**Kick-off: floor-mounted six-axis handling robot arm**

Our machine-loading and palletizing customers need a robot that moves castings, boxes and trays all day without an operator. We plan 400 a year. This project covers the arm only. The control cabinet is a separate project; it holds the motor drives and feeds the arm at 220 V three-phase.

Targets:
- Payload is 20 kg, gripper included. The tool face must also take 400 N downward for short moments.
- Reach is 1,820 mm from the first axis to the wrist centre.
- The first axis turns at least 150° each way.
- Top speed is at least 120°/s on the three main axes and 280°/s on the three wrist axes.
- The arm weighs no more than 350 kg, so that customers' own lifting gear can place it.
- The feet stay within a 500 mm square. Cabinet connectors end no more than 400 mm behind the first axis, mating plugs not counted.

It must fit:
- The floor plates already installed: four M20 bolts on a 360 mm square, and two 12 mm pins at (202, 142) and (−202, −142) mm from the first axis, x forward. An arm that is removed and put back must return to its taught points.
- Grippers made to ISO 9409-1-100-6-M8.
- The gripper's supply, available on the arm beyond the second link: air at 6 bar, 24 V at 1 A, and six signals.

Safety and environment:
- If power fails, every axis holds the full payload in any pose, and the arm still knows its position when power returns.
- If control of the first axis is lost at full speed, something mechanical must stop it, and the repair must not involve a main structural part.
- The site is a dry, dusty indoor hall. Gears and electrical contacts need IP50.

Processes, suppliers and layout are open.

---

**What the stretched arm asks for**

1. **The worst case is the arm held out level.** The flange is then 1.70 m from the shoulder axis, J2. The payload alone gives 20 × 9.81 × 1.70 = 334 N m. With the arm's own weight I estimate 1,105 N m at J2 and 370 N m at the elbow, J3. At the wrist, 400 N × 0.135 m = 54 N m.

**Where the reach comes from**

2. **The shoulder stands 255 mm ahead of J1.** The lower arm is 745 mm. The forearm is 800 mm long and 180 mm above J3, which makes √(800² + 180²) = 820 mm. A shoulder over J1 would need links 255 mm longer and add 50 N m of payload moment at J2, plus their own weight. J2 has only 50 N m to spare.

3. **The elbow drive rides on the elbow.** A rod from the shoulder would take 21.9 kg of motor and reducer off the arm's end and save 21.9 × 9.81 × 0.745 = 160 N m. It would add a crank, a rod and their bearings, and limit J3's travel. J2 manages without it.

4. **J2 has a large brake and no balancer.** A 30 N m brake through 101:1 holds 3,030 N m. I estimate 770 J in the stretched arm and the motor's rotor at full speed, so it stops in about 770 / (3,030 − 1,105) rad = 23°. A 16 N m brake would let it run more than twice as far.

**Six drives**

5. Each motor has a brake and a battery-backed absolute encoder. Ratings are the lesser of the reducer's and the motor's.

| Axis | Motor | Reduction | Needed, N m | Rated / peak, N m | °/s |
|---|---|---|---|---|---|
| J1 | 3 kW | gears and cycloidal, 132 | acceleration | 980 / 2,450 | 136 |
| J2 | 3 kW | cycloidal, 101 | 1,105 | 1,155 / 3,460 | 178 |
| J3 | 1.5 kW | cycloidal, 121 | 370 | 690 / 1,960 | 148 |
| J4 | 750 W | gears and strain wave, 94 | 54, plus about 5 of wrist | 137 / 402 | 317 |
| J5 | 400 W | belt and strain wave, 80 | 54, plus about 5 of wrist | 63 / 137 | 375 |
| J6 | 400 W | strain wave, 80 | load's offset | 63 / 137 | 375 |

   J1 turns about 210 kg m² when stretched; 980 N m accelerates that at 4.7 rad/s².

6. **The reducers' own bearings are the joints' bearings.** J1's is the tightest: I estimate 2,340 N m of tilt against 2,450. For that the controller holds J2, with full load at full reach, to 5 rad/s² while J1 turns slowly, at up to 30°/s, and to 3.5 rad/s² when J1 is faster. Nine M12 screws on a 71 mm radius hold J1's carrier. The worst one gains 2 × 2,340 / (9 × 0.071) = 7.3 kN.

**Getting cables through turning joints**

7. **J1 and J4 are hollow, with their motors beside the axis.** A motor on J1 would force the cables round the outside, where 330° of travel would drag them. A 25-tooth pinion and 90-tooth gear put the motor 115 mm off axis and leave a 50 mm cable bore. J4 keeps a 35 mm bore, through which the wrist harness passes with its plug on. 770 mm of the harness, loose in the bore and coiled beyond it, take the ±180°, or 234° a metre.

8. **Over J2 and J3 a 34.5 mm conduit runs in free loops outside the arm.** A bracket holds it 365 mm from the centre plane, which widens the J2 loop. Air, 24 V and signals for the gripper come out behind the elbow.

**A slim wrist**

9. **A belt drives J5 from a motor 205 mm back.** A motor on J5's axis would put 132 mm of motor outside the forearm's cheek; the belt cover takes 38 mm. One cheek is enough, because the reducer has a crossed roller bearing. The open side takes the J6 lead, which enters on J5's axis and is twisted, not bent, by J5.

**Iron below, aluminium above**

10. **The J1 ring is grey iron. The turret is ductile iron, and so is the pedestal, for the sake of the stop lever's socket.** J2 does not lift them, and by my estimate the mass limit allows it. Lower arm, elbow, forearm, belt cover and wrist are A356-T6 aluminium. At mid-length the lower arm is a closed section of 178 × 93 mm with walls of about 10 mm, or roughly 220,000 mm³. With a third taken off for round corners, J2's peak torque gives 24 MPa.

11. **All of these are sand castings.** 400 a year is few for dies of this size, and many for welding and straightening frames. Sand also allows the cored grease rooms and cable ways. It asks for draft, 3 mm of stock on machined faces, and feeding of the heavy seats.

**Stopping a runaway J1**

12. **A pin under the turret meets a replaceable steel lever at about 172°.** The lever's bar is 20 mm wide and 16 mm high at its root. It yields at 16 × 20² / 4 × 345 MPa = 552 N m and absorbs about 600 J by bending. A rigid block would pass the blow to the castings.

**Making**

- Castings: milled and bored at seats, faces and threads; the rest stays as cast and is painted.
- Gears: 16MnCr5, turned, hobbed, case-hardened, ground.
- Cable tubes, coupling halves, tool flange: turned C45. Seal ring and forearm adapter: turned 6061-T6.
- Brackets: laser-cut 4 mm S235, so that M4 threads have one diameter of depth and need no nuts.
- J6 guard: 1.5 mm DC01, cut, bent and welded.
- Plates under the arm's carrier screws: 450 HB wear steel, so that the heads do not sink into aluminium.
- Bought: motors, reducers, belt, centre bearing, seals, conduit, connectors, battery pack, J1 and J5 buffers.

**Assembly and service**

1. Lay the turret upside down. Fit the J1 reducer with its centre gear, then the stop pin.
2. Lower the pedestal on with its ring and cable tube. Drive the carrier screws through its open floor and close it.
3. Turn it upright. Fit the J1 motor, then the J2 reducer and motor, then the lower arm.
4. Build the elbow aside with the J3 and J4 drives and bolt it on.
5. Add the forearm, wrist harness, J5 drive, wrist and J6 drive. Plug the J6 motor, then fit the guard.
6. Clip in the conduit, plug the other motors, close the connector plate.
7. Fill the grease and set the encoders with gauge pins at J1 to J5 and a gauge key at J6.

Two holes in the turret's floor reach the ring's screws, so the arm lifts off a bolted pedestal.

**Check against the brief**

- Payload 20 kg: to be confirmed, with its centre no more than 150 mm ahead of the flange and 50 mm off its axis. J5 then needs 20 × 9.81 × 0.289 + 5 = 62 of its 63 N m, J2 about 1,135 of its 1,155, and J1's bearing sees about 2,430 of its 2,450 N m of tilt while J1 turns slowly. At J1's full speed centrifugal force adds about 200 N m. I estimate 160 N m of tilt for each rad/s² of J2, so its lower limit then takes off (5 − 3.5) × 160 = 240 N m. With the arm raised 30°, though, that force adds about 600 N m and the weight's moment drops by only 150, which passes the rating: lower limits for raised poses must be worked out before release. My estimates of weight are coarser than these margins, so the first arm must be weighed link by link and the sums repeated.
- 400 N at the flange: met. J2 then needs about 1,450 N m, above its rating but within its peak, so only briefly.
- Reach 1,820 mm: met; 255 + 745 + 820 = 1,820 mm. A lower arm of 740 mm would miss it by 5 mm. The longer one takes about 5 N m of what J2 has to spare and about 10 N m of what J1's bearing has, both counted under payload.
- J1 travel: met, ±165°.
- Speeds: met; the slowest are 136°/s (J1) and 317°/s (J4).
- Mass 350 kg: not shown yet. My sum of the links is 316 kg, less than a tenth under the limit and above the 285 kg estimated for this class, so the castings' weights must be taken from the model and the first arm must be weighed.
- Feet and connectors: met, 440 mm square and 357 mm behind J1.
- Floor pattern and tool face: met; 22 mm holes on a 360 mm square, six M8 on 100 mm with a 125 mm pilot.
- Return to taught points: not shown. Two reamed 12 mm holes take the pins; their play must be worked out at full reach.
- Gripper supply: met; 10 bar, 1.5 A, eight signals.
- All-day work: open. Motor heat and the life of reducers, belt and cables must be calculated for a customer's cycle.
- Holding without power: met by calculation at every axis: through the gears the brakes hold 3,030 N m at J2 against 1,135, 1,450 at J3 against 400, and 104 at J5, the tightest, against 62. Stopping angles are to be tested. So is J1's bearing: while J2's brake stops the falling, stretched arm, I estimate about 3,500 N m of tilt for a moment, above the 2,450 N m rating, and the supplier must confirm that it may.
- Position after power loss: met, by the battery-backed encoders; 5.4 Ah at 0.3 mA last 18,000 h.
- J1 runaway: to be tested, once the lever is sized anew. The stretched arm brings ½ × 210 × 2.37² = 590 J, all that the lever takes, and a motor still driving at 2,450 N m adds about 500 J over the 12° or so of bending. The lever's socket in the pedestal may see about 240 MPa, an estimate. Grey iron breaks at about that, so the pedestal is ductile iron EN-GJS-500-7, which yields at about 300 MPa in a block as thick as the lever's tower, but costs more and needs more feeding. A stronger lever loads its socket more, so the two must be sized together.
- IP50: to be tested on the pedestal, gear rooms and belt room. Turret, lower arm and forearm are open and gather dust; they hold only sealed motors, plugs and sheathed leads. The plug suppliers must confirm IP50.

The reducers' flange sizes must be checked against supplier drawings before castings are ordered.

design.py (build123d, millimetres) builds the pieces and their assembly, and ends with product, the parts list, where each made piece names the folder of its shop programs. Its other words: bodies: what moves as one, the first standing still; joins: how the copies of a body hold; joints: a tree, each at 0 in the pose drawn; couples: gears, screws, belts and cables; cables: drawn only; order: each copy with the way it comes from, and how far; show: about six seconds of the product at work; stands: false if it is held, hung or bolted down; mounted: what a wall, door or bench holds; yearly: how many are made in a year; spec: the ratings, loads, sizes and flows of such a product; drives: what moves each axis; tools: tool points with their payload; unit: two parts of one bought reducer or screw. Part 1 of 5:

FILE: design.py
"""Six-axis handling robot, 20 kg at 1,820 mm: pedestal, turret, lower arm, elbow, forearm, wrist and flange."""

import math
from bisect import bisect
from functools import cache
from itertools import accumulate
from typing import NamedTuple

from build123d import *


# ---------------------------------------------------------------- axes and pose
J2_X, J2_Z = 255, 470  # the shoulder, ahead of J1 and above the floor
ARM_L = 745  # J2 to J3
J4_Z = 180  # the forearm's axis above J3
FOREARM_L = 800  # to the wrist centre
WRIST_L = 135  # wrist centre to the flange face
ARM_LEAN, FOREARM_RISE, WRIST_BEND = 19.5, 20, 85  # back from upright, up from level, down from straight

BASE = Location()
ARM = Location((J2_X, 0, J2_Z), (0, -ARM_LEAN, 0))
ELBOW = ARM * Location((0, 0, ARM_L), (0, ARM_LEAN - FOREARM_RISE, 0))
FOREARM = ELBOW * Pos(0, 0, J4_Z)
WRIST = FOREARM * Location((FOREARM_L, 0, 0), (0, WRIST_BEND, 0))

X, Y, Z = Vector(1, 0, 0), Vector(0, 1, 0), Vector(0, 0, 1)
ORIGIN = Vector(0, 0, 0)

# ---------------------------------------------------------------- shop sizes
STOCK = 3  # left on cast faces that are machined
DRAFT = 1.5  # walls, pads and ribs lean from the parting
FIT, WIDE_FIT = 0.04, 0.15  # a turned pilot is this much under its bore: a close one, and one beside a dowel or under a cover
UNIT_FIT = 0.02  # the pilots of bought motors and reducers: the middle of h7
SLIP = 0.03  # a dowel's hole is this much over size in the piece that is pushed onto it
SLOT_RUN = 1.5  # beside a close pilot that hole is a slot, this much longer than wide
LEAD_IN, MOUTH = 0.8, 0.5  # chamfers of a seat, and of a reamed hole
PITCH = {3: 0.5, 4: 0.7, 5: 0.8, 6: 1, 8: 1.25, 10: 1.5, 12: 1.75, 16: 2}
CLEAR = {3: 3.4, 4: 4.5, 5: 5.5, 6: 6.6, 8: 9, 10: 11, 12: 13.5, 16: 17.5}
HEAD = {3: 5.5, 4: 7, 5: 8.5, 6: 10, 8: 13, 10: 16, 12: 18, 16: 24}
KEY = {3: 2.5, 4: 3, 5: 4, 6: 5, 8: 6, 10: 8, 12: 10, 16: 14}
DRILL_POINT = 140


# ---------------------------------------------------------------- features
class Holes(NamedTuple):
    """Like holes. out points out of the metal; a pitch makes them threads; sink is a counterbore's diameter, depth and height above the spots."""
    out: Vector
    spots: list
    d: float
    depth: float
    pitch: float = 0
    sink: tuple = ()
    reamed: bool = False


class Round(NamedTuple):
    """A machined circle: its floor lies at centre, and the metal goes up to rise above it. An island stays; cored is open already."""
    out: Vector
    centre: Vector
    d: float
    rise: float
    cored: float = 0
    island: float = 0
    mouth: float = 0  # height of the lead-in chamfer of a fit, on the bore or the island


class Flat(NamedTuple):
    """A machined rectangle with round corners, like Round."""
    out: Vector
    centre: Vector
    size: tuple
    rise: float
    corner: float = 10


class Kidneys(NamedTuple):
    """Three like pockets along arcs round centre, which lies on their floor. The first one's middle is at turn."""
    out: Vector
    centre: Vector
    r: float
    width: float
    half: float  # of the angle between the centres of its round ends
    turn: float
    rise: float


class Slot(NamedTuple):
    """A dowel's slot with a lead-in; centre lies in its mouth. It points at a pilot's axis, so that the pilot centres and the dowel only clocks."""
    out: Vector
    centre: Vector
    turn: float
    width: float
    depth: float

    @property
    def spots(self):
        return [self.centre]


def plane_of(out, at=ORIGIN):
    """The main plane square to out, through at. Its coordinates are (y, z), (x, z) or (x, y)."""
    base = Plane.YZ if abs(out.X) > 0.5 else Plane.XZ if abs(out.Y) > 0.5 else Plane.XY
    return Plane(at, base.x_dir, base.z_dir)


def facing(out, at=ORIGIN, turn=0):
    """The place of a piece whose own z points along out."""
    return Plane(at, plane_of(out).x_dir, out).location * Rot(0, 0, turn)


def polar(r, angle):
    return r * math.cos(math.radians(angle)), r * math.sin(math.radians(angle))


def spaced(count, start=0):
    return [start + 360 * k / count for k in range(count)]


def spots(out, at, points):
    return [plane_of(out, Vector(at)).from_local_coords(p) for p in points]


def circle(out, at, r, angles):
    return spots(out, at, [polar(r, a) for a in angles])


def moved(place, points):
    return [(place * Pos(p)).position for p in points]


def tapped(out, where, size, depth):
    return Holes(out, where, size, depth, PITCH[size])


def cleared(out, where, size, depth, sunk=None, above=0):
    return Holes(out, where, CLEAR[size], depth + 1, sink=() if sunk is None else (HEAD[size] + 1.5, sunk, above))


def reamed(out, where, d, depth, above=0):
    """In a cast face it is spot-faced from above."""
    return Holes(out, where, d, depth, sink=(d + 5, 0, above) if above else (), reamed=True)


def slotted(out, at, r, angle, width, depth):
    return Slot(out, circle(out, at, r, [angle])[0], angle, width, depth)


def port(out, at, depth, above=2):
    """A spot-faced M10x1 thread for a DIN 908 plug on its copper ring, or for a hose fitting."""
    return Holes(out, [Vector(at)], 10, depth, 1, (17, 0, above))


def pilot_drill(holes):
    """Diameter and depth of the drill that goes first."""
    if holes.pitch:
        return round(holes.d - holes.pitch + 0.01, 1), holes.depth + 2.5 * holes.pitch
    return (round(holes.d - 0.2, 1), holes.depth + 0.6) if holes.reamed else (holes.d, holes.depth)


def chamfered(points):
    """The points with each (u, v, -size) replaced by the two ends of its chamfer."""
    out = []
    for before, p, after in zip(points[-1:] + points[:-1], points, points[1:] + points[:1]):
        cut = len(p) > 2 and p[2] < 0
        out += [tuple(c - p[2] * (n - c) / math.dist(p[:2], q[:2]) for c, n in zip(p[:2], q)) for q in (before, after)] if cut else [p]
    return out


def outline(points):
    """A closed outline through (u, v), (u, v, radius) where the corner is round, or (u, v, -size) where it is chamfered."""
    points = chamfered(points)
    if sum(p[0] * q[1] - q[0] * p[1] for p, q in zip(points, points[1:] + points[:1])) < 0:
        points = points[::-1]
    with BuildSketch(mode=Mode.PRIVATE) as sketch:
        Polygon(*[p[:2] for p in points], align=None)
        for u, v, radius in [p for p in points if len(p) > 2]:
            fillet(sketch.vertices().sort_by_distance((u, v, 0))[0], radius)
    return sketch.face()


def oblong(u, v, width, height, corner):
    with BuildSketch(mode=Mode.PRIVATE) as sketch:
        with Locations((u, v)):
            RectangleRounded(width, height, corner)
    return sketch.face()


def egg(a, ra, b, rb):
    """Two circles and the tangents between them."""
    way = math.degrees(math.atan2(b[1] - a[1], b[0] - a[0]))
    side = math.degrees(math.acos((ra - rb) / math.dist(a, b)))
    on_a, on_b = ([Vector(c) + polar(r, way + t) for t in (side, tip, -side)] for c, r, tip in ((a, ra, 180), (b, rb, 0)))
    with BuildSketch(mode=Mode.PRIVATE) as sketch:
        with BuildLine():
            ThreePointArc(*on_a)
            Line(on_a[2], on_b[2])
            ThreePointArc(*on_b[::-1])
            Line(on_b[0], on_a[0])
        make_face()
    return sketch.face()


def kidney(r, width, half):
    """A slot along an arc that straddles the first axis."""
    with BuildSketch(mode=Mode.PRIVATE) as sketch:
        with BuildLine():
            for s in (-1, 1):
                CenterArc((0, 0), r + s * width / 2, -half, 2 * half)
                CenterArc(polar(r, s * half), width / 2, s * half, s * 180)
        make_face()
    return sketch.face()


def mirrored(points):
    """An outline from its half on one side of the first axis."""
    return points + [(p[0], -p[1], *p[2:]) for p in points[::-1]]


def turned(profile, out=Z, at=ORIGIN, mode=Mode.ADD):
    """Revolves a half section of (radius, height) about out."""
    return revolve(facing(out, Vector(at)) * (Plane.XZ * outline(profile)), Axis(at, out), mode=mode)


def raised(shape, out, at, height, back=0, draft=0, edge=0, mode=Mode.ADD):
    """Extrudes an outline by height along out and by back the other way, with draft on both and a rounded edge."""
    plane, halves = plane_of(out, Vector(at)), []
    if not draft:
        return extrude(Pos(out * -back) * (plane * shape), height + back, dir=out, mode=mode)
    for way, length in [(w, h) for w, h in ((out, height), (-out, back)) if h]:
        half = Solid.extrude_taper(shape, Z * length, draft)
        half = half.fillet(edge, half.faces().sort_by(Axis.Z)[-1].edges()) if edge else half
        halves.append(plane * (half if way.dot(plane.z_dir) > 0 else half.mirror(Plane.XY)))
    return add(halves[0].fuse(halves[1]) if back and height else halves[0], mode=mode)


def roofed(low, high, along, pull, reach, at=ORIGIN):
    """Trims a body's two ends so that they have draft from the parting through at."""
    size = (high - low, 2 * reach) if plane_of(pull).x_dir == along else (2 * reach, high - low)
    raised(oblong(0, 0, *size, 5), pull, at + along * (low + high) / 2, reach, reach, 1.1, mode=Mode.INTERSECT)


def drill_body(holes):
    """One hole of a set, with its mouth and the drill's point."""
    d, depth = pilot_drill(holes)
    top, steps = 0.5, [(holes.d / 2, -holes.depth), (d / 2, -holes.depth)] if d != holes.d else []
    mouth = [(holes.d / 2, top)]
    if holes.sink:
        wide, sunk, above = holes.sink
        top += above
        mouth = [(wide / 2, top), (wide / 2, -sunk), (holes.d / 2, -sunk)]
    if holes.reamed:
        mouth[-1:] = [(holes.d / 2 + MOUTH, top)] * (not holes.sink) + [(holes.d / 2 + MOUTH, 0), (holes.d / 2, -MOUTH)]
    point = depth + d / 2 / math.tan(math.radians(DRILL_POINT / 2))
    return turned([(0, top), *mouth, *steps, (d / 2, -depth), (0, -point)], mode=Mode.PRIVATE)


def drill(*sets):
    for holes in sets:
        add(bodies_of(holes), mode=Mode.SUBTRACT)


def bodies_of(cut):
    """What a face, a seat, a slot or a set of holes takes away."""
    if isinstance(cut, Holes):
        body = drill_body(cut)
        return [facing(cut.out, p) * body for p in cut.spots]
    if isinstance(cut, Slot):
        bodies = []
        for width, depth, draft in ((cut.width, cut.depth, 0), (cut.width + 2 * MOUTH, MOUTH, 45)):
            with BuildSketch(mode=Mode.PRIVATE) as sketch:
                SlotCenterToCenter(SLOT_RUN, width, rotation=cut.turn)
            bodies.append(raised(sketch.face(), -cut.out, cut.centre, depth, draft=draft, mode=Mode.PRIVATE))
        return bodies
    if isinstance(cut, Flat):
        return [raised(oblong(0, 0, *cut.size, cut.corner), cut.out, cut.centre, cut.rise, mode=Mode.PRIVATE)]
    if isinstance(cut, Kidneys):
        return [raised(Rot(0, 0, turn) * kidney(cut.r, cut.width, cut.half), cut.out, cut.centre, cut.rise, mode=Mode.PRIVATE) for turn in spaced(3, cut.turn)]
    r, inner = cut.d / 2, cut.island / 2
    wall, core = [(r, cut.rise)], [(inner, cut.rise)]
    if cut.mouth and cut.island:
        core = [(inner - LEAD_IN, cut.rise), (inner - LEAD_IN, cut.mouth), (inner, cut.mouth - LEAD_IN)]
    elif cut.mouth:
        wall = [(r, cut.mouth - LEAD_IN), (r + LEAD_IN, cut.mouth), (r + LEAD_IN, cut.mouth + 0.1), (r, cut.mouth + 0.1)]
        core = [(0, cut.mouth + 0.1)]
    return [turned([(inner, 0), (r, 0), *wall, *core], cut.out, cut.centre, Mode.PRIVATE)]


def machine(cuts):
    """Takes a piece's named faces and seats off it, and then its holes."""
    faces = [cut for cut in cuts.values() if not isinstance(cut, Holes)]
    holes = [cut for cut in cuts.values() if isinstance(cut, Holes)]
    for step in filter(None, (faces, holes)):
        add([body for cut in step for body in bodies_of(cut)], mode=Mode.SUBTRACT)


def bore(out, mouth, d, depth, cored=0):
    """An H7 seat with a lead-in, measured from its mouth."""
    return Round(out, Vector(mouth) - out * depth, d, depth, cored, mouth=depth)


# ---------------------------------------------------------------- sculpted bodies
def section(row, mid, draft, crown):
    """One rib of a lofted body. row: level, from and to across, the crest's place across, from and to along the pull, and how full each quarter is (2 is an ellipse)."""
    level, a0, a1, crest, b0, b1, *full = row
    edges = []
    for high, powers in ((b1 - mid, full[:2]), (b0 - mid, full[2:])):
        lean, fine = min(math.tan(math.radians(draft)) * abs(high), 0.3 * (a1 - a0)), []
        for k in range(401):
            t, (side, power) = k * math.pi / 400, (a1 - crest, powers[0]) if k <= 200 else (a0 - crest, powers[1])
            u, v = abs(math.cos(t)) ** (2 / power), math.sin(t) ** (2 / power) if 0 < k < 400 else 0
            fine.append(Vector(level, crest + (side - math.copysign(lean * v, side)) * u, mid + high * v * (1 - crown * u * u)))
        run = [0, *accumulate((q - p).length for p, q in zip(fine, fine[1:]))]
        marks = [(bisect(run, s := run[-1] * k / 16) - 1, s) for k in range(1, 16)]
        points = [fine[0], *(fine[i] + (fine[i + 1] - fine[i]) * ((s - run[i]) / (run[i + 1] - run[i])) for i, s in marks), fine[-1]]
        ways = [Vector(0, -lean, way * high).normalized() * (run[-1] / 16) for way in (1, -1)]
        edges.append(Edge.make_spline(points, ways, parameters=list(range(17)), scale=False))
    return Wire(edges)


def even(rows, count):
    """Rows at even steps, on curves through the given ones that never overshoot them."""
    steps = [math.hypot(b[0] - a[0], max(abs(v - u) for u, v in zip(a[1:6], b[1:6]))) for a, b in zip(rows, rows[1:])]
    rates = [[(v - u) / h for u, v in zip(a, b)] for a, b, h in zip(rows, rows[1:], steps)]
    slopes = [rates[0], *([2 * p * q / (p + q) if p * q > 0 else 0 for p, q in zip(a, b)] for a, b in zip(rates, rates[1:])), rates[-1]]
    for i in range(count):
        s, k = i * sum(steps) / (count - 1), 0
        while k < len(steps) - 1 and s > steps[k]:
            s, k = s - steps[k], k + 1
        t, h = s / steps[k], steps[k]
        yield [(1 + 2 * t) * (1 - t) ** 2 * a + t * (1 - t) ** 2 * h * p + t * t * (3 - 2 * t) * b + t * t * (t - 1) * h * q
               for a, b, p, q in zip(rows[k], rows[k + 1], slopes[k], slopes[k + 1])]


def lofted(rows, at, count, mid=0, draft=0, crown=0):
    """A smooth solid through rows along at's x; the mould parts at mid on at's z."""
    return Solid.make_loft([at * section(row, mid, draft, crown) for row in even(rows, count)])


UPRIGHT = Plane(ORIGIN, x_dir=Z, z_dir=Y)  # rows along z, across x, pulled along y
ROUND_END = (90, 78, 66, 54, 42, 30, 18, 8)  # angles at which the rows of a round end stand


def gear_outline(module, teeth, backlash):
    """Involute spur teeth of 20 degrees, one of them on the first axis."""
    pitch = module * teeth / 2
    base, tip, root = pitch * math.cos(math.radians(20)), pitch + module, pitch - 1.25 * module

    def half(r):
        roll = [math.acos(min(base / v, 1)) for v in (pitch, r)]
        return math.degrees((math.pi * module / 2 - backlash) / (2 * pitch) + math.tan(roll[0]) - roll[0] - math.tan(roll[1]) + roll[1])

    edges = []
    for a in spaced(teeth):
        up, down = ([(*polar(r, a + s * half(r)), 0) for r in (root, pitch, tip)] for s in (-1, 1))
        edges += [Edge.make_three_point_arc(*up), Edge.make_line(up[2], down[2]), Edge.make_three_point_arc(*down[::-1]),
                  Edge.make_line(down[0], (*polar(root, a + 360 / teeth - half(root)), 0))]
    return Face(Wire(edges))


def cut_teeth(module, teeth, low, high):
    gaps = Face(Wire.make_circle(module * (teeth / 2 + 2)), [gear_outline(module, teeth, BACKLASH).outer_wire()])
    raised(gaps, Z, Z * low, high - low, mode=Mode.SUBTRACT)


def cut_keyway(motor, low, high):
    """DIN 6885 keyway in a hub, toward x."""
    with Locations((0, 0, low)):
        Box(motor.keyway, motor.key[0], high - low, align=(Align.MIN, Align.CENTER, Align.MIN), mode=Mode.SUBTRACT)


# ---------------------------------------------------------------- bought drives
# Motor flanges and shafts are the standard ones of their frames; the reducers' flanges, pilots and screw circles are those of their sizes.
class Motor(NamedTuple):
    """An AC servo: flange face on z = 0, shaft along +z, sockets toward +x. Lengths run back from the flange face."""
    name: str
    side: float
    pilot: tuple  # diameter, height
    pcd: float
    screw: int
    flange: float
    stator: float
    brake: float
    encoder: tuple  # diameter, length over all
    shaft: tuple  # diameter, length, height of its collar, end thread
    key: tuple  # width and height, length
    grams: int
    seal: tuple = ()  # bore, outside and width of the lip seal on its collar, where the flange closes a gear room

    @property
    def keyway(self):
        return self.shaft[0] / 2 + self.key[0] / 2 - 0.2

    def screws(self, out, at, turn=0):
        return circle(out, at, self.pcd / 2, spaced(4, 45 + turn))


MAIN_MOTOR = Motor("AC servo motor, 130 frame, 220 V 3 kW, 14.3 N m, 3000 rpm at most, 24 V brake of 16 N m, 17-bit absolute encoder, with FKM shaft seal",
                   130, (110, 6), 145, 8, 14, 165, 222, (76, 250), (22, 55, 7, 8), (6, 32), 13000, (28, 47, 7))
# No balancer helps J2: its brake gives 3030 N m at the joint, against 1105 of weight and payload, and stops the stretched arm from full speed within 25 degrees
J2_MOTOR = Motor("AC servo motor, 130 frame, 220 V 3 kW, 14.3 N m, 3000 rpm at most, 24 V two-disc brake of 30 N m, 17-bit absolute encoder",
                 130, (110, 6), 145, 8, 14, 165, 234, (76, 262), (22, 55, 7, 8), (6, 32), 14000)
J3_MOTOR = Motor("AC servo motor, 130 frame, 220 V 1.5 kW, 7.2 N m, 3000 rpm at most, 24 V brake of 12 N m, 17-bit absolute encoder",
                 130, (110, 6), 145, 8, 14, 115, 170, (76, 198), (22, 55, 7, 8), (6, 32), 8800)
J4_MOTOR = Motor("AC servo motor, 80 frame, 220 V 750 W, 2.39 N m, 5000 rpm at most, 24 V brake of 3.2 N m, 17-bit absolute encoder, with FKM shaft seal",
                 80, (70, 3), 90, 6, 9, 90, 120, (60, 138), (19, 40, 5, 6), (6, 25), 3300, (25, 40, 7))
WRIST_MOTOR = Motor("AC servo motor, 60 frame, 220 V 400 W, 1.27 N m, 5000 rpm at most, 24 V brake of 1.3 N m, 17-bit absolute encoder",
                    60, (50, 3), 70, 5, 6, 80, 112, (54, 132), (14, 30, 4, 5), (5, 16), 1700)
POWER_SOCKET = (48, 36, 28, 12)  # of a 130 frame: its place ahead of the brake's end, its box's height, its thread and that thread's length
ENCODER_SOCKET = (15, 12, 8)  # its place ahead of the cap's end, its thread and that thread's length
SEAL_SUNK = 0.5  # a motor's seal lies this far behind its pilot's end


class Cycloid(NamedTuple):
    """A two-stage cycloidal reducer: the case's seat on z = 0, its pilot below, the carrier's face above."""
    name: str
    ratio: float
    body: float
    depth: float
    flange: tuple  # diameter, thickness
    case_screws: tuple  # circle, thread, angles
    nose: float
    face: float
    carrier: float
    out_screws: tuple  # thread, radius and angles of each row in one of the carrier's three like groups
    hollow: float
    grams: int


J1_GEAR = Cycloid("cycloidal reducer, hollow, size 100C, 36.75 to 1, 980 N m, tilting 2450 N m, with main bearings and oil seal", 36.75, 199, 16, (250, 22),
                  (233, 10, [a for a in spaced(16, 11.25) if abs(a - 90) > 15]), 44, 56, 176, ((12, 71, (-40, 0, 40)),), 73, 19500)
J2_GEAR = Cycloid("cycloidal reducer, size 160E, 101 to 1, 1570 N m, tilting 3920 N m, with main bearings, oil seal and input gear", 101, 240, 72, (280, 20),
                  (260, 12, spaced(12, 15)), 21, 32, 204, ((10, 87.5, (-25, -12.5, 0, 12.5, 25)), (16, 65, (-12.5, 12.5))), 42, 26400)
J3_GEAR = Cycloid("cycloidal reducer, size 80E, 121 to 1, 784 N m, tilting 2150 N m, with main bearings, oil seal and input gear", 121, 190, 52, (222, 20),
                  (206, 8, spaced(16, 11.25)), 21, 32, 160, ((8, 69, (-22.5, -7.5, 7.5, 22.5)), (10, 50, (-11, 11))), 42, 13100)
O_RING, O_RING_Z = 2, -3.5  # cord, squeezed 25% in a groove round the case's pilot. The other faces that hold lubricant get flange sealant, which is not drawn


class Wave(NamedTuple):
    """A closed strain wave reducer with a crossed roller bearing: seat on z = 0, output face above, hollow input below."""
    name: str
    ratio: int
    body: float
    depth: float
    flange: tuple  # diameter, thickness, screw circle, screw
    face: float
    output: tuple  # diameter, screw circle, screw
    input: tuple  # diameter, its end below the seat, screw circle, screw
    shaft: tuple  # diameter, bore
    grams: int


J4_GEAR = Wave("strain wave reducer, hollow unit size 40 with piloted output, 50 to 1, 137 N m, tilting 849 N m", 50,
               140, 40, (175, 14, 158, 6), 30, (118, 88, 6), (64, 48, 55, 4), (55, 46), 7436)
WRIST_GEAR = Wave("strain wave reducer, hollow unit size 25 with piloted output, 80 to 1, 63 N m", 80,
                  90, 27.5, (115, 9, 102, 4), 21, (82, 74, 4), (42, 33.5, 35.5, 3), (35, 29), 2050)
TWELVE, SIX = spaced(12, 15), spaced(6)  # screws of a strain wave unit's flange and output, and of its input
PILOT, CARRIER_PILOT = 6, 10  # how deep a strain wave output and a cycloidal carrier sit in what they drive
DOWEL, SMALL_DOWEL = (6, 14, 5), (4, 8, 3)  # diameter, length, and how far it stands out: half as far as the pilot, which so meets first
DOWEL_PRESSED, DOWEL_HOLE, SMALL_DOWEL_HOLE = DOWEL[1] - DOWEL[2], *[(d + SLIP, proud + 2) for d, _, proud in (DOWEL, SMALL_DOWEL)]
ZERO_PIN, SMALL_ZERO_PIN = 6, 4  # gauge pins that pass through both links of a joint in the pose as drawn, to set its encoder by
BACKLASH = 0.04  # off each gear's teeth
CONDUIT = 34.5  # corrugated polyamide, size 29: its seven lines fill 55% of the bore
SADDLE, SADDLE_SCREW = (48, 12, 1.5), 4  # between its holes, width, thickness
SHEET = 4  # all brackets: one diameter of thread for an M4
GASKET, GASKET_GAP = 1, 0.8  # as cut, and squeezed
WASHER, SEALING_RING = (6.4, 12, 1.6), (10.2, 14, 1)  # bore, outside, thickness: ISO 7089 M6, and DIN 7603


def carrier_rows(gear, out, at, turn=0):
    """Thread and spots of each row of a carrier's screws."""
    return [(size, circle(out, at, r, [group + a for group in spaced(3, turn) for a in angles])) for size, r, angles in gear.out_screws]


def carrier_seat(name, out, at, gear, cored=0, play=0):
    """Rim, pilot and floor of the recess in which a carrier's face lies at at. The carrier is bought, so any play goes on the recess."""
    rim = at + out * CARRIER_PILOT
    return {
        f"{name} rim": Round(out, rim, gear.carrier + 28, STOCK + 1, cored=gear.carrier - 4 * STOCK),
        f"{name} pilot": bore(out, rim, gear.carrier + play, CARRIER_PILOT, gear.carrier - 4 * STOCK),
        f"{name} floor": Round(out, at, gear.carrier - 3 * STOCK, STOCK + 1, cored),
    }


# ---------------------------------------------------------------- pedestal and J1 ring
PEDESTAL_R, PEDESTAL_H = 184, 165
PEDESTAL_BORE = 316
SOLE = 4  # the feet stand this much proud
FOOT, FOOT_H, FLOOR_BOLTS = 220, 28, 360
FLOOR_PIN, FLOOR_PINS = 12, [Vector(s * 202, s * 142, 0) for s in (-1, 1)]  # they put the robot back on its taught points
BOTTOM_Z, BOTTOM_R, BOTTOM_T = 8, 192, 1.5  # the bottom plate's recess
BOTTOM_SCREWS = circle(Z, Z * BOTTOM_Z, BOTTOM_R - 5, spaced(6, 30))
GUSSETS = (31, 59, 121, 239, 301, 329)
BOX_END, BOX_W, BOX_H, NECK_W = -326, 280, 126, 200
BOX_MID = (SOLE + BOX_H) / 2
TOWER_H, CHEEK_H = 182, 20
LEVER_X, LEVER_W = -287, 20
LEVER_Z = 152  # the floor of the slot in which the stop lever's foot stands
RING_R, RING_SCREWS = 173, spaced(16, 11.25)
RING_DOWEL = Vector(RING_R, 0, PEDESTAL_H)
DRAIN_Z = 134
PLATE_SCREWS = [(y, z) for y in (-131, 0, 131) for z in (-53, 53)]

PEDESTAL = {
    **{f"sole {k + 1}": Flat(-Z, p, (160, 160), STOCK + 1, 25) for k, p in enumerate(circle(Z, ORIGIN, 212, spaced(4, 45)))},
    "bottom recess": Round(-Z, Z * BOTTOM_Z, 2 * BOTTOM_R, BOTTOM_Z + 1, cored=2 * BOTTOM_R - 26),
    "bottom screws": tapped(-Z, BOTTOM_SCREWS, 4, 8),
    "floor pins": reamed(-Z, FLOOR_PINS, FLOOR_PIN, FOOT_H + 2),
    "ring seat": Round(Z, Z * PEDESTAL_H, 2 * PEDESTAL_R + 6, STOCK + 1, cored=PEDESTAL_BORE - 10),
    "ring pilot": bore(Z, Z * PEDESTAL_H, PEDESTAL_BORE, 40, PEDESTAL_BORE - 2 * STOCK),
    "tower top": Flat(Z, Vector(LEVER_X - 2, 0, TOWER_H), (48, 114), STOCK + 1, 8),
    "lever slot": Flat(Z, Vector(-270, 0, LEVER_Z), (92, LEVER_W + 0.5), TOWER_H + STOCK + 1 - LEVER_Z, 8),
    "ring screws": tapped(Z, circle(Z, Z * PEDESTAL_H, RING_R, RING_SCREWS), 10, 20),
    "ring dowel": reamed(Z, [RING_DOWEL], DOWEL[0], DOWEL_PRESSED),
    "lever screw": tapped(Z, [Vector(LEVER_X, 0, LEVER_Z)], 10, 19),
    "floor bolts": Holes(-Z, circle(Z, ORIGIN, FLOOR_BOLTS / math.sqrt(2), spaced(4, 45)), 22, FOOT_H + 1),  # M20
    **{f"bolt seat {k + 1}": Round(Z, p, 44, 3, cored=22) for k, p in enumerate(circle(Z, Z * (FOOT_H - 2), FLOOR_BOLTS / math.sqrt(2), spaced(4, 45)))},
    "plate seat": Flat(-X, Vector(BOX_END, 0, BOX_MID), (BOX_W + 20, BOX_H + 16), STOCK + 3),
    "plate screws": tapped(-X, spots(X, (BOX_END, 0, BOX_MID), PLATE_SCREWS), 5, 11),
    "drain": port(Y, (0, PEDESTAL_R - 2, DRAIN_Z), 27, 5),  # J1's old grease comes here through a hose
}


@cache
def pedestal_outside():
    with BuildPart() as body:
        turned([(0, SOLE), (198, SOLE), (197.5, 15, 3), (192, 17, 2), (PEDESTAL_R + 0.5, 132), (PEDESTAL_R - 0.5, PEDESTAL_H + STOCK), (0, PEDESTAL_H + STOCK)])
        foot = outline([(150, 80), (FOOT, 114, 14), (FOOT, FOOT - 24, 14), (FOOT - 24, FOOT, 14), (114, FOOT, 14), (80, 150)])
        for turn in spaced(4):
            raised(Rot(0, 0, turn) * foot, Z, Z * SOLE, FOOT_H - SOLE, SOLE + STOCK, DRAFT, edge=2.5)
        with BuildSketch(Plane.XY.offset(FOOT_H - 4), mode=Mode.PRIVATE) as root:
            with Locations((202, 0)):
                RectangleRounded(46, 15, 6)
        with BuildSketch(Plane.XY.offset(134), mode=Mode.PRIVATE) as tip:
            with Locations((179, 0)):
                RectangleRounded(12, 10, 4)
        gusset = loft([root.sketch, tip.sketch], mode=Mode.PRIVATE)
        add([Rot(0, 0, turn) * gusset for turn in GUSSETS])
        box = mirrored([(-140, NECK_W / 2 + 3), (-242, NECK_W / 2 + 3, 12), (-276, BOX_W / 2 + 3, 12), (BOX_END - STOCK - 1.5, BOX_W / 2 + 3, 5)])
        raised(outline(box), Z, Z * SOLE, BOX_H - SOLE, draft=1.2, edge=2)
        raised(oblong(-194, 0, 46, NECK_W + 40, 5), Z, Z * SOLE, FOOT_H - SOLE - 3, draft=DRAFT, edge=2)  # web from the box to the rear feet
        raised(oblong(-303, -102, 30, 40, 5), Z, Z * (BOX_H - 5), 12, draft=DRAFT, edge=2)  # pad on the box
        raised(oblong(-205, 0, 90, 70, 8), Z, Z * (BOX_H - 5), 34, draft=DRAFT, edge=4)  # rib ahead of the stop tower
        raised(oblong(-270, 0, 74, 104, 8), Z, Z * (BOX_H - 5), TOWER_H + STOCK - BOX_H + 5, draft=DRAFT, edge=2)
        for s in (-1, 1):  # the cheeks open toward the pin, so that the stop lever has room to bend
            raised(outline([(-263, s * 11, 4), (-231, s * 48, 4), (-263, s * 48, 4)]), Z, Z * TOWER_H, CHEEK_H, draft=DRAFT, edge=2)
    return body.part


@cache
def pedestal_core():
    with BuildPart() as core:
        throat = PEDESTAL_BORE / 2 - STOCK
        turned([(0, -30), (181, -30), (183, SOLE), (176, 106, 10), (throat, 128), (throat - 1.5, PEDESTAL_H + 30), (0, PEDESTAL_H + 30)])
        room = mirrored([(-140, NECK_W / 2 - 9), (-246, NECK_W / 2 - 9, 10), (-280, BOX_W / 2 - 17, 10), (BOX_END - 40, BOX_W / 2 - 17, 8)])
        raised(outline(room), Z, Z * (SOLE + 15), BOX_H - SOLE - 30, draft=1.2, edge=4)
    return core.part


def make_pedestal():
    with BuildPart() as pedestal:
        add(pedestal_outside())
        add(pedestal_core(), mode=Mode.SUBTRACT)
        machine(PEDESTAL)
    return pedestal.part


RING_FLOOR, RING_BOSS, RING_TOP = 148, 213, 218
RING_HUB, RING_HUB_R = 133, (100, 117)  # the hub under the carrier takes the arm's tilting moment: its face, and its radius there and at the floor
COLLAR_RECESS = 72  # in the hub, for the cable tube's collar
J1_SEAT = 220  # the reducer's case meets the turret
J1_FACE = J1_SEAT - J1_GEAR.face
THROUGH_HUB = J1_FACE - RING_HUB + 2 * STOCK
TUBE_D, TUBE_BORE, TUBE_TOP = 60, 50, 304
J1_OUTLET, J1_DOWEL = (71, 20), (71, 220)  # radius and angle, between the carrier's screws
J1_ZERO = (163, 247.5)  # radius and angle of the gauge pin

RING = {
    "hub face": Round(-Z, Z * RING_HUB, 2 * RING_HUB_R[1], STOCK + 1, cored=TUBE_D - 10),
    "collar recess": Round(-Z, Z * RING_FLOOR, COLLAR_RECESS, RING_FLOOR - RING_HUB + 0.1, cored=TUBE_D - 10),
    "underside": Round(-Z, Z * RING_FLOOR, 2 * PEDESTAL_R + 6, STOCK + 1, island=2 * RING_HUB_R[1] + 4),
    "seat and pilot": Round(-Z, Z * PEDESTAL_H, 2 * PEDESTAL_R + 6, PEDESTAL_H - RING_FLOOR + 0.1, island=PEDESTAL_BORE - WIDE_FIT, mouth=PEDESTAL_H - RING_FLOOR),
    "tube seat": bore(-Z, Z * RING_FLOOR, TUBE_D, 24, TUBE_D - 2 * STOCK),
    "carrier screws": cleared(-Z, carrier_rows(J1_GEAR, Z, Z * RING_HUB)[0][1], 12, THROUGH_HUB),
    "dowel": reamed(-Z, [RING_DOWEL], *DOWEL_HOLE),
    "grease outlet": port(-Z, (*polar(*J1_OUTLET), RING_HUB), THROUGH_HUB),
    "earth screw": tapped(-Z, [Vector(-125, 0, RING_FLOOR)], 4, 9),
    **carrier_seat("carrier", Z, Z * J1_FACE, J1_GEAR, TUBE_D - 10),
    "carrier dowel": slotted(Z, Z * J1_FACE, *J1_DOWEL, *DOWEL_HOLE),
    "J1 zero": reamed(Z, [Vector(*polar(*J1_ZERO), RING_TOP - 2)], ZERO_PIN, 10, 3),
    "pedestal screws": cleared(Z, circle(Z, Z * RING_BOSS, RING_R, RING_SCREWS), 10, RING_BOSS - PEDESTAL_H, 0, 6),
}


@cache
def ring_outside():
    with BuildPart() as body:
        low, hole, rim, seat = RING_FLOOR - STOCK, TUBE_D / 2 - STOCK, J1_FACE + CARRIER_PILOT + STOCK, J1_GEAR.carrier / 2 - STOCK
        hub = [(hole + 1, RING_HUB - STOCK), (RING_HUB_R[0], RING_HUB - STOCK), (RING_HUB_R[1], low, 4)]
        turned([(hole, PEDESTAL_H - STOCK), *hub, (PEDESTAL_BORE / 2 + STOCK, low), (PEDESTAL_BORE / 2 + STOCK + 0.6, PEDESTAL_H - STOCK, 3),
                (PEDESTAL_R, PEDESTAL_H - STOCK), (PEDESTAL_R - 0.8, 196, 4), (165, RING_TOP, 2), (157, RING_TOP, 2), (152, 162.5, 10), (104, 162.5, 4),
                (98, rim), (seat, rim), (seat - 0.5, J1_FACE + STOCK, 2), (hole + 0.4, J1_FACE + STOCK)])
        with BuildPart(mode=Mode.PRIVATE) as boss:
            raised(oblong(172, 0, 21, 24, 5), Z, Z * 190, RING_BOSS - 188, draft=DRAFT)
        add([Rot(0, 0, turn) * boss.part for turn in RING_SCREWS])
        raised(Rot(0, 0, J1_ZERO[1]) * oblong(J1_ZERO[0] + 1, 0, 18, 18, 5), Z, Z * 190, RING_TOP - 190, draft=DRAFT)
    return body.part


def make_j1_ring():
    with BuildPart() as ring:
        add(ring_outside())
        machine(RING)
    return ring.part


# ---------------------------------------------------------------- turret
J2 = Vector(J2_X, 0, J2_Z)
BOWL_Z, LEDGE_Z, LEDGE_X = 240, 305, 84  # the ledge under the arm roofs the trough from here on
DECK_Z, TURRET_WALL = 296, 9
BARREL_R, BARREL_BLENDS = 155, (6, 5)  # its rim, which runs on round the bowl, and the mouth of the motor's pocket
CASE_Y = -78  # the J2 and J3 cases meet their barrels
J2_MOTOR_Y = 40
J1_MODULE, J1_TEETH = 2, (25, 90)  # pinion, centre gear
J1_MOTOR = Vector(0, J1_MODULE * sum(J1_TEETH) / 2, DECK_Z)
GEAR_ROOF = 266
CENTRE_BEARING, TUBE_SEAL, INPUT_SEAL = (80, 100, 10), (60, 80, 8), (40, 62, 7)  # bore, outside, width
BEARING_FLOAT = 0.5  # over the outer ring: the reducer alone sets the centre gear's height
TUBE_SEAL_Z = GEAR_ROOF + 22
PIN_AT, PIN_D, PIN_SOCKET = Vector(214, 0, 238), 36, 46
ACCESS = (236.25, 258.75)  # two holes in the floor, which J1 turns over each of the ring's screws: turret and ring lift off a bolted pedestal
STOP_LUGS = (-97, 200)  # round J2: they meet the arm's pads
J2_ZERO = (146, -30)  # radius and angle of the gauge pin
DATUM_BORE = 54  # bored with a reducer's seat; the motor's seat on the other side is centred on it
J1_INLET = Vector(0, -194, 256)
HARNESS_SCREWS = [Vector(-50, y, 292) for y in (-11, 11)]
TURRET_PADS = (92, 216, 276)  # x and y of the four transport pads, and their height
BRACKET_SCREWS = [Vector(x, -172, LEDGE_Z) for x in (22, 68)]
POST = Rot(0, 0, 219)
POST_SCREWS = moved(POST, [(170, y, LEDGE_Z) for y in (-10, 10)])
TURRET_ROWS = [  # z, rear, front, widest at, -y, +y, fullness
    (228, -193, 193, 0, -193, 193, 2, 2, 2, 2),
    (244, -195, 218, 0, -195, 195, 2, 2, 2.6, 2),
    (268, -198, 272, 0, -198, 199, 2, 2, 5, 2),
    (312, -204, 352, 0, -204, 206, 2.1, 2, 8, 2),
    (372, -210, 416, 0, -210, 215, 2.2, 2, 8, 2),
    (440, -214, 430, 0, -214, 220, 2.1, 2, 8, 2),
    (510, -214, 430, 0, -214, 205, 2, 2, 8, 2),
    (575, -214, 422, 0, -214, 155, 2, 2, 8, 2),
    (635, -214, 410, 0, -214, 95, 2, 2, 8, 2),
]


def motor_seat(name, out, at, motor):
    """Face, pilot and screws of a motor that lies on its joint's axis, and the seat of the input gear's seal."""
    deep = motor.pilot[1] + 1
    return {
        f"{name} face": Round(out, at, 184, STOCK + 1, cored=motor.pilot[0] - 4),
        f"{name} pilot": bore(out, at, motor.pilot[0], deep, 44)._replace(rise=deep + STOCK),
        f"{name} seal seat": bore(out, at - out * deep, INPUT_SEAL[1], INPUT_SEAL[2] + 1, 44),
        f"{name} screws": tapped(out, motor.screws(out, at), motor.screw, 18),
    }


def case_seat(name, out, at, gear, wide, depth, tap):
    """Face, pilot and screws of a cycloidal reducer's case."""
    pcd, size, angles = gear.case_screws
    return {
        f"{name} face": Round(out, at, wide, 2 * STOCK + 1, cored=gear.body - 12),
        f"{name} pilot": bore(out, at, gear.body, depth, gear.body - 4 * STOCK),
        f"{name} screws": tapped(out, circle(out, at, pcd / 2, angles), size, tap),
    }


TURRET = {
    **case_seat("J1 case", -Z, Z * J1_SEAT, J1_GEAR, 310, J1_GEAR.depth + 2, 21),
    "bearing seat": bore(-Z, Z * GEAR_ROOF, CENTRE_BEARING[1], CENTRE_BEARING[2] + BEARING_FLOAT, 64),
    "bearing relief": Round(-Z, Z * (GEAR_ROOF + 13), CENTRE_BEARING[1] - 6, 4, cored=64),
    "tube seal seat": bore(-Z, Z * (GEAR_ROOF + 13), TUBE_SEAL[1], TUBE_SEAL[2] + 1, 64),
    "stop pin seat": Flat(-Z, PIN_AT, (62, 76), STOCK + 2),
    "stop pin socket": bore(-Z, PIN_AT, PIN_D, PIN_SOCKET),
    "stop pin screw": tapped(-Z, [PIN_AT + Z * PIN_SOCKET], 10, 15),
    "access holes": Holes(-Z, circle(Z, Z * BOWL_Z, RING_R, ACCESS), 20, 16),
    "J1 zero": reamed(-Z, [Vector(*polar(*J1_ZERO), BOWL_Z + 4)], ZERO_PIN, 11, 4),
    **case_seat("J2 case", -Y, J2 + Y * CASE_Y, J2_GEAR, 302, 52, 23),
    "J2 datum": bore(-Y, J2 + Y * (J2_MOTOR_Y - 27), DATUM_BORE, 13, 48),
    "J2 zero": reamed(-Y, circle(Y, J2 + Y * CASE_Y, J2_ZERO[0], J2_ZERO[1:]), ZERO_PIN, 10),
    **{f"transport pad {side} {k + 1}": Flat(out, Vector(x, out.Y * TURRET_PADS[1], TURRET_PADS[2]), (32, 62), STOCK + 1)
       for side, out in (("right", -Y), ("left", Y)) for k, x in enumerate((-TURRET_PADS[0], TURRET_PADS[0]))},
    **{f"transport screws {side}": tapped(out, spots(Y, (0, out.Y * TURRET_PADS[1], TURRET_PADS[2]), [(s * TURRET_PADS[0], z) for s in (-1, 1) for z in (-16, 16)]), 8, 14)
       for side, out in (("right", -Y), ("left", Y))},
    "grease port": port(-Y, J1_INLET, 12, 4),
    "grease way": Holes(-Y, [J1_INLET], 8, 99),  # through a rib to the J1 gear room
    "J2 grease outlet": port(Y, circle(Y, J2 + Y * (J2_MOTOR_Y - 7), 114, [45])[0], 14, 3),
    **motor_seat("J2 motor", Y, J2 + Y * J2_MOTOR_Y, J2_MOTOR),
    "J1 motor face": Flat(Z, J1_MOTOR, (138, 138), STOCK + 1, 28),
    "J1 motor pilot": bore(Z, J1_MOTOR, MAIN_MOTOR.pilot[0], MAIN_MOTOR.pilot[1] + 1, 60),
    "J1 motor screws": tapped(Z, MAIN_MOTOR.screws(Z, J1_MOTOR), 8, 18),
    "bracket seat": Flat(Z, Vector(45, -182, LEDGE_Z), (88, 62), STOCK + 3),
    "post seat": Round(Z, (POST * Pos(174, 0, LEDGE_Z)).position, 56, STOCK + 3),
    "bracket screws": tapped(Z, BRACKET_SCREWS + POST_SCREWS, 6, 12),
    "harness seat": Flat(Z, sum(HARNESS_SCREWS, X * 2) / 2, (34, 48), STOCK + 1, 6),
    "harness screws": tapped(Z, HARNESS_SCREWS, 5, 8),
}


@cache
def turret_outside():
    with BuildSketch(mode=Mode.PRIVATE) as side:  # rim, barrel and nose, seen from the side
        with BuildLine():
            back, front = (Vector(J2_X, J2_Z) + polar(BARREL_R, a) for a in (150, -42))
            Polyline((-120, 332), (-240, 320), (-240, BOWL_Z - 2), (186, BOWL_Z - 2))
            ThreePointArc((186, BOWL_Z - 2), (284, 290), front)
            ThreePointArc(front, (J2_X, J2_Z + BARREL_R), back)
            Line(back, (78, 468))
            ThreePointArc((78, 468), (-4, 378), (-120, 332))
        make_face()
    with BuildPart() as body:
        add(lofted(TURRET_ROWS, UPRIGHT, 20))
        raised(side.face(), Y, ORIGIN, 230, 1 - CASE_Y, 1.1, mode=Mode.INTERSECT)
        turned([(0, 0), (BARREL_R - 4, 0), (BARREL_R - 5, STOCK + 2), (0, STOCK + 2)], -Y, J2 + Y * (CASE_Y + 2))  # stock on the J2 seat
        with BuildPart():  # the low side of the bowl, which the arm passes
            turned([(0, BOWL_Z), (193.5, BOWL_Z), (203, LEDGE_Z + 7), (0, LEDGE_Z + 7)])
            raised(outline([(-70, BOWL_Z + 0.5), (-70, LEDGE_Z + 5), (-215, LEDGE_Z + 2), (-215, BOWL_Z + 3.5)]), X, ORIGIN, 215, 215, mode=Mode.INTERSECT)
        with BuildPart():  # skirt round the J1 reducer
            turned([(0, J1_SEAT - 2 * STOCK), (151, J1_SEAT - 2 * STOCK), (152, BOWL_Z + 8), (0, BOWL_Z + 8)])
            raised(outline([(0, J1_SEAT - 2 * STOCK + 0.5), (160, J1_SEAT - 2), (160, 260), (-160, 260), (-160, J1_SEAT - 2)]), X, ORIGIN, 160, 160, mode=Mode.INTERSECT)
        raised(oblong(PIN_AT.X, PIN_AT.Z + 22, 56, 2 * (22 + STOCK), 4), Y, ORIGIN, 32, 32, 1.1, edge=2)  # boss of the stop pin
        for x in (-TURRET_PADS[0], TURRET_PADS[0]):
            raised(oblong(x, TURRET_PADS[2], 27, 57, 8), Y, Y * 140, TURRET_PADS[1] + STOCK - 140, draft=DRAFT)
            raised(oblong(x, TURRET_PADS[2], 27, 57, 8), -Y, Y * -140, TURRET_PADS[1] + STOCK - 140, draft=DRAFT)
        for turn in STOP_LUGS:
            lug = Pos(J2_X, J2_Z) * Rot(0, 0, turn) * outline(mirrored([(156, 30, 5), (178, 42, 5)]))
            raised(lug, -Y, Y * (CASE_Y + 4), 38, draft=3, edge=2)
        raised(Pos(J2_X, J2_Z) * Rot(0, 0, 146) * oblong(BARREL_R, 0, 14, 30, 4), -Y, ORIGIN, 46, draft=DRAFT, edge=2)  # pad on the barrel's back
        pocket = [(0, J2_MOTOR_Y + STOCK), (89, J2_MOTOR_Y + STOCK), (94, J2_MOTOR_Y - 6, 3), (134, J2_MOTOR_Y - 6, 8), (139, 240), (0, 240)]
        with BuildPart(mode=Mode.SUBTRACT):  # the J2 motor's pocket, with its ribs
            turned(pocket, Y, J2)
            for turn in spaced(4):
                rib = Pos(J2_X, J2_Z) * Rot(0, 0, turn) * oblong(130, 0, 48, 13, 5)
                raised(rib, Y, Y * (J2_MOTOR_Y - 8), 50, draft=2.5, edge=2, mode=Mode.SUBTRACT)
        for r, blend in zip((BARREL_R, pocket[-2][0]), BARREL_BLENDS):
            on_rim = [e for e in body.edges() if all(p.Y > J2_MOTOR_Y and abs(math.hypot(p.X - J2_X, p.Z - J2_Z) - r) < 6 for p in e.positions((0, 0.5, 1)))]
            fillet(max(on_rim, key=lambda e: e.length), blend)
    return body.part


@cache
def turret_cores():
    """The bowl with the gear room under it, the trough beside it, and the J2 grease room."""
    t = TURRET_WALL
    rows = [(z, rear + t, front - 2 * t, at, y0 + t, y1 - t * (1 if z < 450 else 1.4), *full) for z, rear, front, at, y0, y1, *full in TURRET_ROWS[:-1]]
    drum = [(0, BOWL_Z), (114, BOWL_Z), (110, GEAR_ROOF + 12, 8), (64, GEAR_ROOF + 12, 4), (58, DECK_Z - 1, 3), (0, DECK_Z - 1)]
    with BuildPart() as bowl:
        add(lofted(rows, UPRIGHT, 18))
        inside = [(-240, BOWL_Z + 11), (186, BOWL_Z + 11), (276, 300), (300, 340), (200, 470), (108, 505), (60, 510), (-60, 400), (-240, 350)]
        raised(outline(inside), Y, ORIGIN, 230, -CASE_Y - t, 1.1, mode=Mode.INTERSECT)
        turned([(0, -100), (BARREL_R - 3.5, -100), (BARREL_R - 2, 0), (BARREL_R - 6.5, 240), (0, 240)], Y, J2, Mode.SUBTRACT)
        turned(drum, mode=Mode.SUBTRACT)
        raised(oblong(PIN_AT.X, PIN_AT.Z + 37, 56, 70, 18), Y, ORIGIN, 32, 32, DRAFT, edge=6, mode=Mode.SUBTRACT)  # round the stop pin's socket
        raised(oblong(0, J1_MOTOR.Y, 134, 134, 26), Z, Z * BOWL_Z, DECK_Z + STOCK - BOWL_Z, draft=0.5, mode=Mode.SUBTRACT)
        raised(oblong(0, J1_MOTOR.Y + 70, 120, 80, 10), Z, Z * BOWL_Z, DECK_Z - 8 - BOWL_Z, mode=Mode.SUBTRACT)
        lead_way = Vector(*polar(1, 222)).normalized()
        lead_way = Vector(lead_way.X, 0, lead_way.Y)
        add(Solid.make_cylinder(19, 40, Plane(J2 + Y * 100 + lead_way * 128, z_dir=lead_way)))  # way for the J2 motor's leads
        turned([(0, J1_SEAT - 36), (J1_GEAR.body / 2 - STOCK, J1_SEAT - 33), (J1_GEAR.body / 2 - STOCK, GEAR_ROOF, 3), (34, GEAR_ROOF), (34, DECK_Z + 10), (0, DECK_Z + 10)])
        turned([(0, J1_SEAT + 7), (31, J1_SEAT + 7, 4), (33, DECK_Z + 10), (0, DECK_Z + 10)], Z, Y * J1_MOTOR.Y)  # room of the pinion
    with BuildPart() as trough:
        turned([(0, BOWL_Z + 12), (185, BOWL_Z + 12, 5), (197, LEDGE_Z + 30), (0, LEDGE_Z + 30)])
        raised(outline([(CASE_Y - 3, BOWL_Z), (CASE_Y - 3, LEDGE_Z + 26), (-215, LEDGE_Z + 22), (-215, BOWL_Z)]), X, ORIGIN, 215, 215, mode=Mode.INTERSECT)
        raised(outline([(LEDGE_X, LEDGE_Z - t, 6), (215, LEDGE_Z - t - 2), (215, LEDGE_Z + 40), (LEDGE_X, LEDGE_Z + 40)]), -Y, ORIGIN, 215, mode=Mode.SUBTRACT)  # it runs on under the ledge
        turned(drum, mode=Mode.SUBTRACT)
        raised(oblong(0, -150, 18, 100, 5), Z, Z * BOWL_Z, J1_INLET.Z + 9 - BOWL_Z, edge=4, draft=1, mode=Mode.SUBTRACT)  # rib of the grease way
        raised(oblong(45, -184, 70, 44, 9), Z, Z * BOWL_Z, LEDGE_Z + 5 - BOWL_Z, mode=Mode.SUBTRACT)
        raised(POST * oblong(182, 0, 44, 40, 9), Z, Z * BOWL_Z, LEDGE_Z + 5 - BOWL_Z, mode=Mode.SUBTRACT)
    with BuildPart() as grease:
        r = J2_GEAR.body / 2 - STOCK
        turned([(0, CASE_Y - 40), (r - 1.5, CASE_Y - 40), (r, CASE_Y), (r, -36), (141, -18, 8), (141, 22, 8), (96, 22, 4), (88, 13, 4), (25, 13), (25, J2_MOTOR_Y + STOCK), (24.5, 65), (0, 65)], Y, J2)
    return [bowl.part, trough.part, grease.part]


def make_turret():
    with BuildPart() as turret:
        add(turret_outside())
        for core in turret_cores():
            add(core, mode=Mode.SUBTRACT)
        machine(TURRET)
    return turret.part


# ---------------------------------------------------------------- lower arm: z from J2 toward J3
J3 = Z * ARM_L
CARRIER_Y = CASE_Y - J2_GEAR.face
ARM_FACE = CARRIER_Y + CARRIER_PILOT
EYE_FLOOR, EYE_TOP = -140, -178
ARM_PARTING, ARM_WALL = -136, 10
EYE_R = (132, 108)
EYE_POCKET = ((113, 55, 114, 104), (91, 48, 99, 253))  # radius, that of its tip, how far off the tip is and which way
CLAMP_R = (135, 108)  # the conduit clamps' distance from each eye's axis
CLAMP_PITCH = 26
GROUPS = (90, 30)  # where the first group of carrier screws lies
SCREW_POCKETS, POCKET_Y, WASHER_PLATE = ((74, 50, 23), (59, 40, 20)), -127, 3  # each group's pocket, its floor, and the hard plate under the heads
PORTS = ((90, 270), (68, 90))
DOWELS = ((90, 150), (68, 210))
J3_ZERO = (127, 120)  # radius and angle of the gauge pin, on the elbow housing
ARM_ZEROS = ((J2_ZERO[0], J2_ZERO[1] - ARM_LEAN), (J3_ZERO[0], J3_ZERO[1] + FOREARM_RISE - ARM_LEAN))
PAD_R, PAD_ANGLE, PAD_SIZE, PAD_SEAT, PAD_Y = (170, 135), (21, 22), (26, 24), 38, -115
ARM_WINDOWS = ((-43, 290), (-45, 490))
ARM_PADS, ARM_PAD_Y = ((-37, 195, 10), (-42, 548, -6)), -201
ARM_STATIONS = [  # z, rear edge, front edge, outer face, inner face
    (45, -132, 124, -182, -119), (80, -132, 113, -186, -118), (120, -132, 99, -190, -117), (200, -134, 71, -197, -113), (280, -136, 52, -199, -108),
    (380, -137, 41, -199, -106), (480, -135, 46, -199, -108), (560, -131, 61, -197, -113), (640, -124, 84, -188, -117), (700, -115, 101, -181, -119),
]
EYES = (ORIGIN, J3)
TOWARD = (90, 270)  # from each eye along the arm

def on_eye(k, y, r, angle):
    return circle(Y, EYES[k] + Y * y, r, [angle])[0]


CLAMPS = [facing(-Y, on_eye(k, EYE_FLOOR, CLAMP_R[k], EYE_POCKET[k][3]), EYE_POCKET[k][3]) for k in (0, 1)]
CLAMP_HOLES = [(s * CLAMP_PITCH / 2, t * SADDLE[0] / 2, 0) for s in (-1, 1) for t in (-1, 1)]
STOP_PADS = [(on_eye(k, PAD_Y, PAD_R[k], TOWARD[k] + s * PAD_ANGLE[k]), TOWARD[k] + s * PAD_ANGLE[k] + 90 * (s - 1)) for k in (0, 1) for s in (-1, 1)]

LOWER_ARM = {}
for k, (joint, gear) in enumerate((("J2", J2_GEAR), ("J3", J3_GEAR))):
    LOWER_ARM |= {
        **carrier_seat(f"{joint} carrier", Y, EYES[k] + Y * CARRIER_Y, gear, play=WIDE_FIT),  # no gear depends on it: the dowel clocks the arm, and the screws hold it
        f"{joint} dowel": reamed(Y, [on_eye(k, CARRIER_Y, *DOWELS[k])], *DOWEL_HOLE),
        f"{joint} zero": reamed(Y, [on_eye(k, PAD_Y - 1, *ARM_ZEROS[k])], ZERO_PIN, 30, 3),
        f"{joint} screw pockets": Kidneys(-Y, EYES[k] + Y * POCKET_Y, *SCREW_POCKETS[k], GROUPS[k], POCKET_Y - EYE_FLOOR + 1),
        **{f"{joint} carrier M{size}": cleared(-Y, where, size, CARRIER_Y - POCKET_Y) for size, where in carrier_rows(gear, Y, EYES[k] + Y * POCKET_Y, GROUPS[k])},
        f"{joint} grease port": port(-Y, on_eye(k, EYE_FLOOR + 2, *PORTS[k]), CARRIER_Y - EYE_FLOOR + 1, 3),
    }
LOWER_ARM |= {
    **{f"stop pad seat {k + 1}": Round(Y, at, PAD_SEAT, 30) for k, (at, _) in enumerate(STOP_PADS)},
    "stop pad screws": tapped(Y, [at for at, _ in STOP_PADS], 6, 12),
    "clamp screws": tapped(-Y, [p for clamp in CLAMPS for p in moved(clamp, CLAMP_HOLES)], SADDLE_SCREW, 10),
    "earth screw": Holes(-Y, [on_eye(0, EYE_FLOOR, 20, 90)], 4, 10, PITCH[4], (12, 0, 2)),
    **{f"dress pad {k + 1}": Flat(-Y, Vector(x, ARM_PAD_Y, z), (70, 40), STOCK + 1) for k, (x, z, _) in enumerate(ARM_PADS)},
    "dress pad screws": tapped(-Y, [p for x, z, turn in ARM_PADS for p in circle(Y, (x, ARM_PAD_Y, z), 18, (turn, turn + 180))], 6, 7),
}


@cache
def arm_outside():
    ends = [[(z + way * r * math.cos(math.radians(a)), -r * math.sin(math.radians(a)), r * math.sin(math.radians(a)), EYE_TOP + (90 - a) / 9, -120) for a in ROUND_END]
            for z, way, r in ((0, -1, EYE_R[0]), (ARM_L, 1, EYE_R[1]))]
    rows = [(z, x0, x1, (x0 + x1) / 2, y0, y1, 5, 5, 5, 5) for z, x0, x1, y0, y1 in ends[0][::-1] + ARM_STATIONS + ends[1]]
    with BuildPart() as body:
        add(lofted(rows, UPRIGHT, 44, ARM_PARTING, DRAFT + 0.5, crown=0.22))
        for k, gear in enumerate((J2_GEAR, J3_GEAR)):
            r, rim, recess = gear.carrier / 2 + 10, ARM_FACE + STOCK, gear.carrier / 2 - STOCK
            turned([(0, ARM_PARTING + 3), (r + 2, ARM_PARTING + 3), (r, rim), (recess, rim), (recess - 0.5, CARRIER_Y + STOCK, 2), (0, CARRIER_Y + STOCK)], Y, EYES[k])
            lug = Pos(0, EYES[k].Z) * Rot(0, 0, ARM_ZEROS[k][1]) * oblong(ARM_ZEROS[k][0] - 12, 0, 42, 18, 8)
            raised(lug, Y, Y * ARM_PARTING, PAD_Y + 1 - ARM_PARTING, 8, DRAFT + 0.5)  # lug of the gauge pin
            seat = Pos(0, EYES[k].Z) * Rot(0, 0, TOWARD[k])
            reach = PAD_R[k] * math.sin(math.radians(PAD_ANGLE[k]))
            raised(seat * oblong(PAD_R[k] - 1, 0, 22, 2 * reach - 16, 5), Y, Y * (ARM_PARTING + 3), 39, draft=3, edge=3)  # the bar that backs the pads
            for x, z in ((at.X, at.Z) for at, _ in STOP_PADS[2 * k:2 * k + 2]):
                turned([(0, ARM_PARTING + 3), (18, ARM_PARTING + 3), (17, PAD_Y + STOCK), (0, PAD_Y + STOCK)], Y, (x, 0, z))
        for x, z, turn in ARM_PADS:
            raised(Pos(x, z) * Rot(0, 0, turn) * oblong(0, 0, 58, 20, 5), -Y, Y * -184, STOCK - 184 - ARM_PAD_Y, draft=3)
        for k, (r, tip, far, way) in enumerate(EYE_POCKET):
            rims = [plane_of(Y, EYES[k] + Y * y) * egg((0, 0), r + grow, polar(far, way), tip + grow) for y, grow in ((EYE_FLOOR, 0), (-210, 6))]
            loft(rims, ruled=True, mode=Mode.SUBTRACT)
    return body.part


@cache
def arm_core():
    t = ARM_WALL
    stations = [(182, -120, 60, -180, -130), *[(z, x0 + t, x1 - t, y0 + t + 1, y1 - t) for z, x0, x1, y0, y1 in ARM_STATIONS[4:7]], (ARM_L - 162, -116, 50, -180, -128)]
    with BuildPart() as core:
        add(lofted([(z, x0, x1, (x0 + x1) / 2, y0, y1, 4, 4, 4, 4) for z, x0, x1, y0, y1 in stations], UPRIGHT, 14, ARM_PARTING - 6, DRAFT, crown=0.26))
        for k, (_, tip, far, way) in enumerate(EYE_POCKET):  # the conduit's ways in and out
            raised(Pos(0, EYES[k].Z) * Rot(0, 0, way) * oblong(far + tip + 15, 0, 50, 62, 8), -Y, Y * (EYE_FLOOR - 1), CONDUIT + 8, draft=DRAFT, edge=6)
        for x, z in ARM_WINDOWS:
            raised(oblong(x, z, 48, 68, 9), Y, Y * (ARM_PARTING - 4), 64, draft=2)
    return core.part


def make_lower_arm():
    with BuildPart() as arm:
        add(arm_outside())
        add(arm_core(), mode=Mode.SUBTRACT)
        machine(LOWER_ARM)
    return arm.part


# ---------------------------------------------------------------- elbow housing: J3 along y, the forearm along x
J4 = Z * J4_Z
ELBOW_R, ELBOW_RIM, J3_MOTOR_Y = 123, 45, 12
DRUM_BACK, J4_SEAT, DRUM_FRONT, DRUM_R, DRUM_MOUTH = 65, 180, 186, 96, J4_GEAR.flange[0] + 1
J4_MODULE, J4_TEETH, J4_MOTOR_ANGLE = 1.5, (36, 68), 38  # pinion, wheel
J4_MOTOR_AT = circle(X, J4 + X * DRUM_BACK, J4_MODULE * sum(J4_TEETH) / 2, [J4_MOTOR_ANGLE])[0]
SLEEVE_D, SLEEVE_BORE, SLEEVE_SEAL = 40, 35, (40, 52, 7)  # the wrist harness passes with its plug on
GREASE_PLUG_X = 170
CONDUIT_X, CROWN_Z, POSTS_X = 148, 99, (116, 178)  # the conduit crosses the drum between posts
CROWN_SCREWS = [J4 + Vector(CONDUIT_X + s * 21, 0, CROWN_Z) for s in (-1, 1)]
SIDE_CLAMP = facing(Y, Vector(100, 92, J4_Z - 44), 180)
SHELF_SCREWS = [Vector(-8, y, 132) for y in (-52, 14)]  # of the bracket under the J4 motor
STOP_ARC = (121, 143, 30, 15, 25)  # inner and outer radius, its middle and half its angle, thickness
ARC_SCREWS = circle(Y, Y * CASE_Y, 132, (STOP_ARC[2] - 8, STOP_ARC[2] + 8))
REAR_STOP = (27, 38, -108)  # the cast lug that meets the arm's rear pad 4 degrees past J3's range: its height, width and end
ELBOW_PADS = ((-88, 100), (-130, 42), (-132, -18))  # x of the face, z
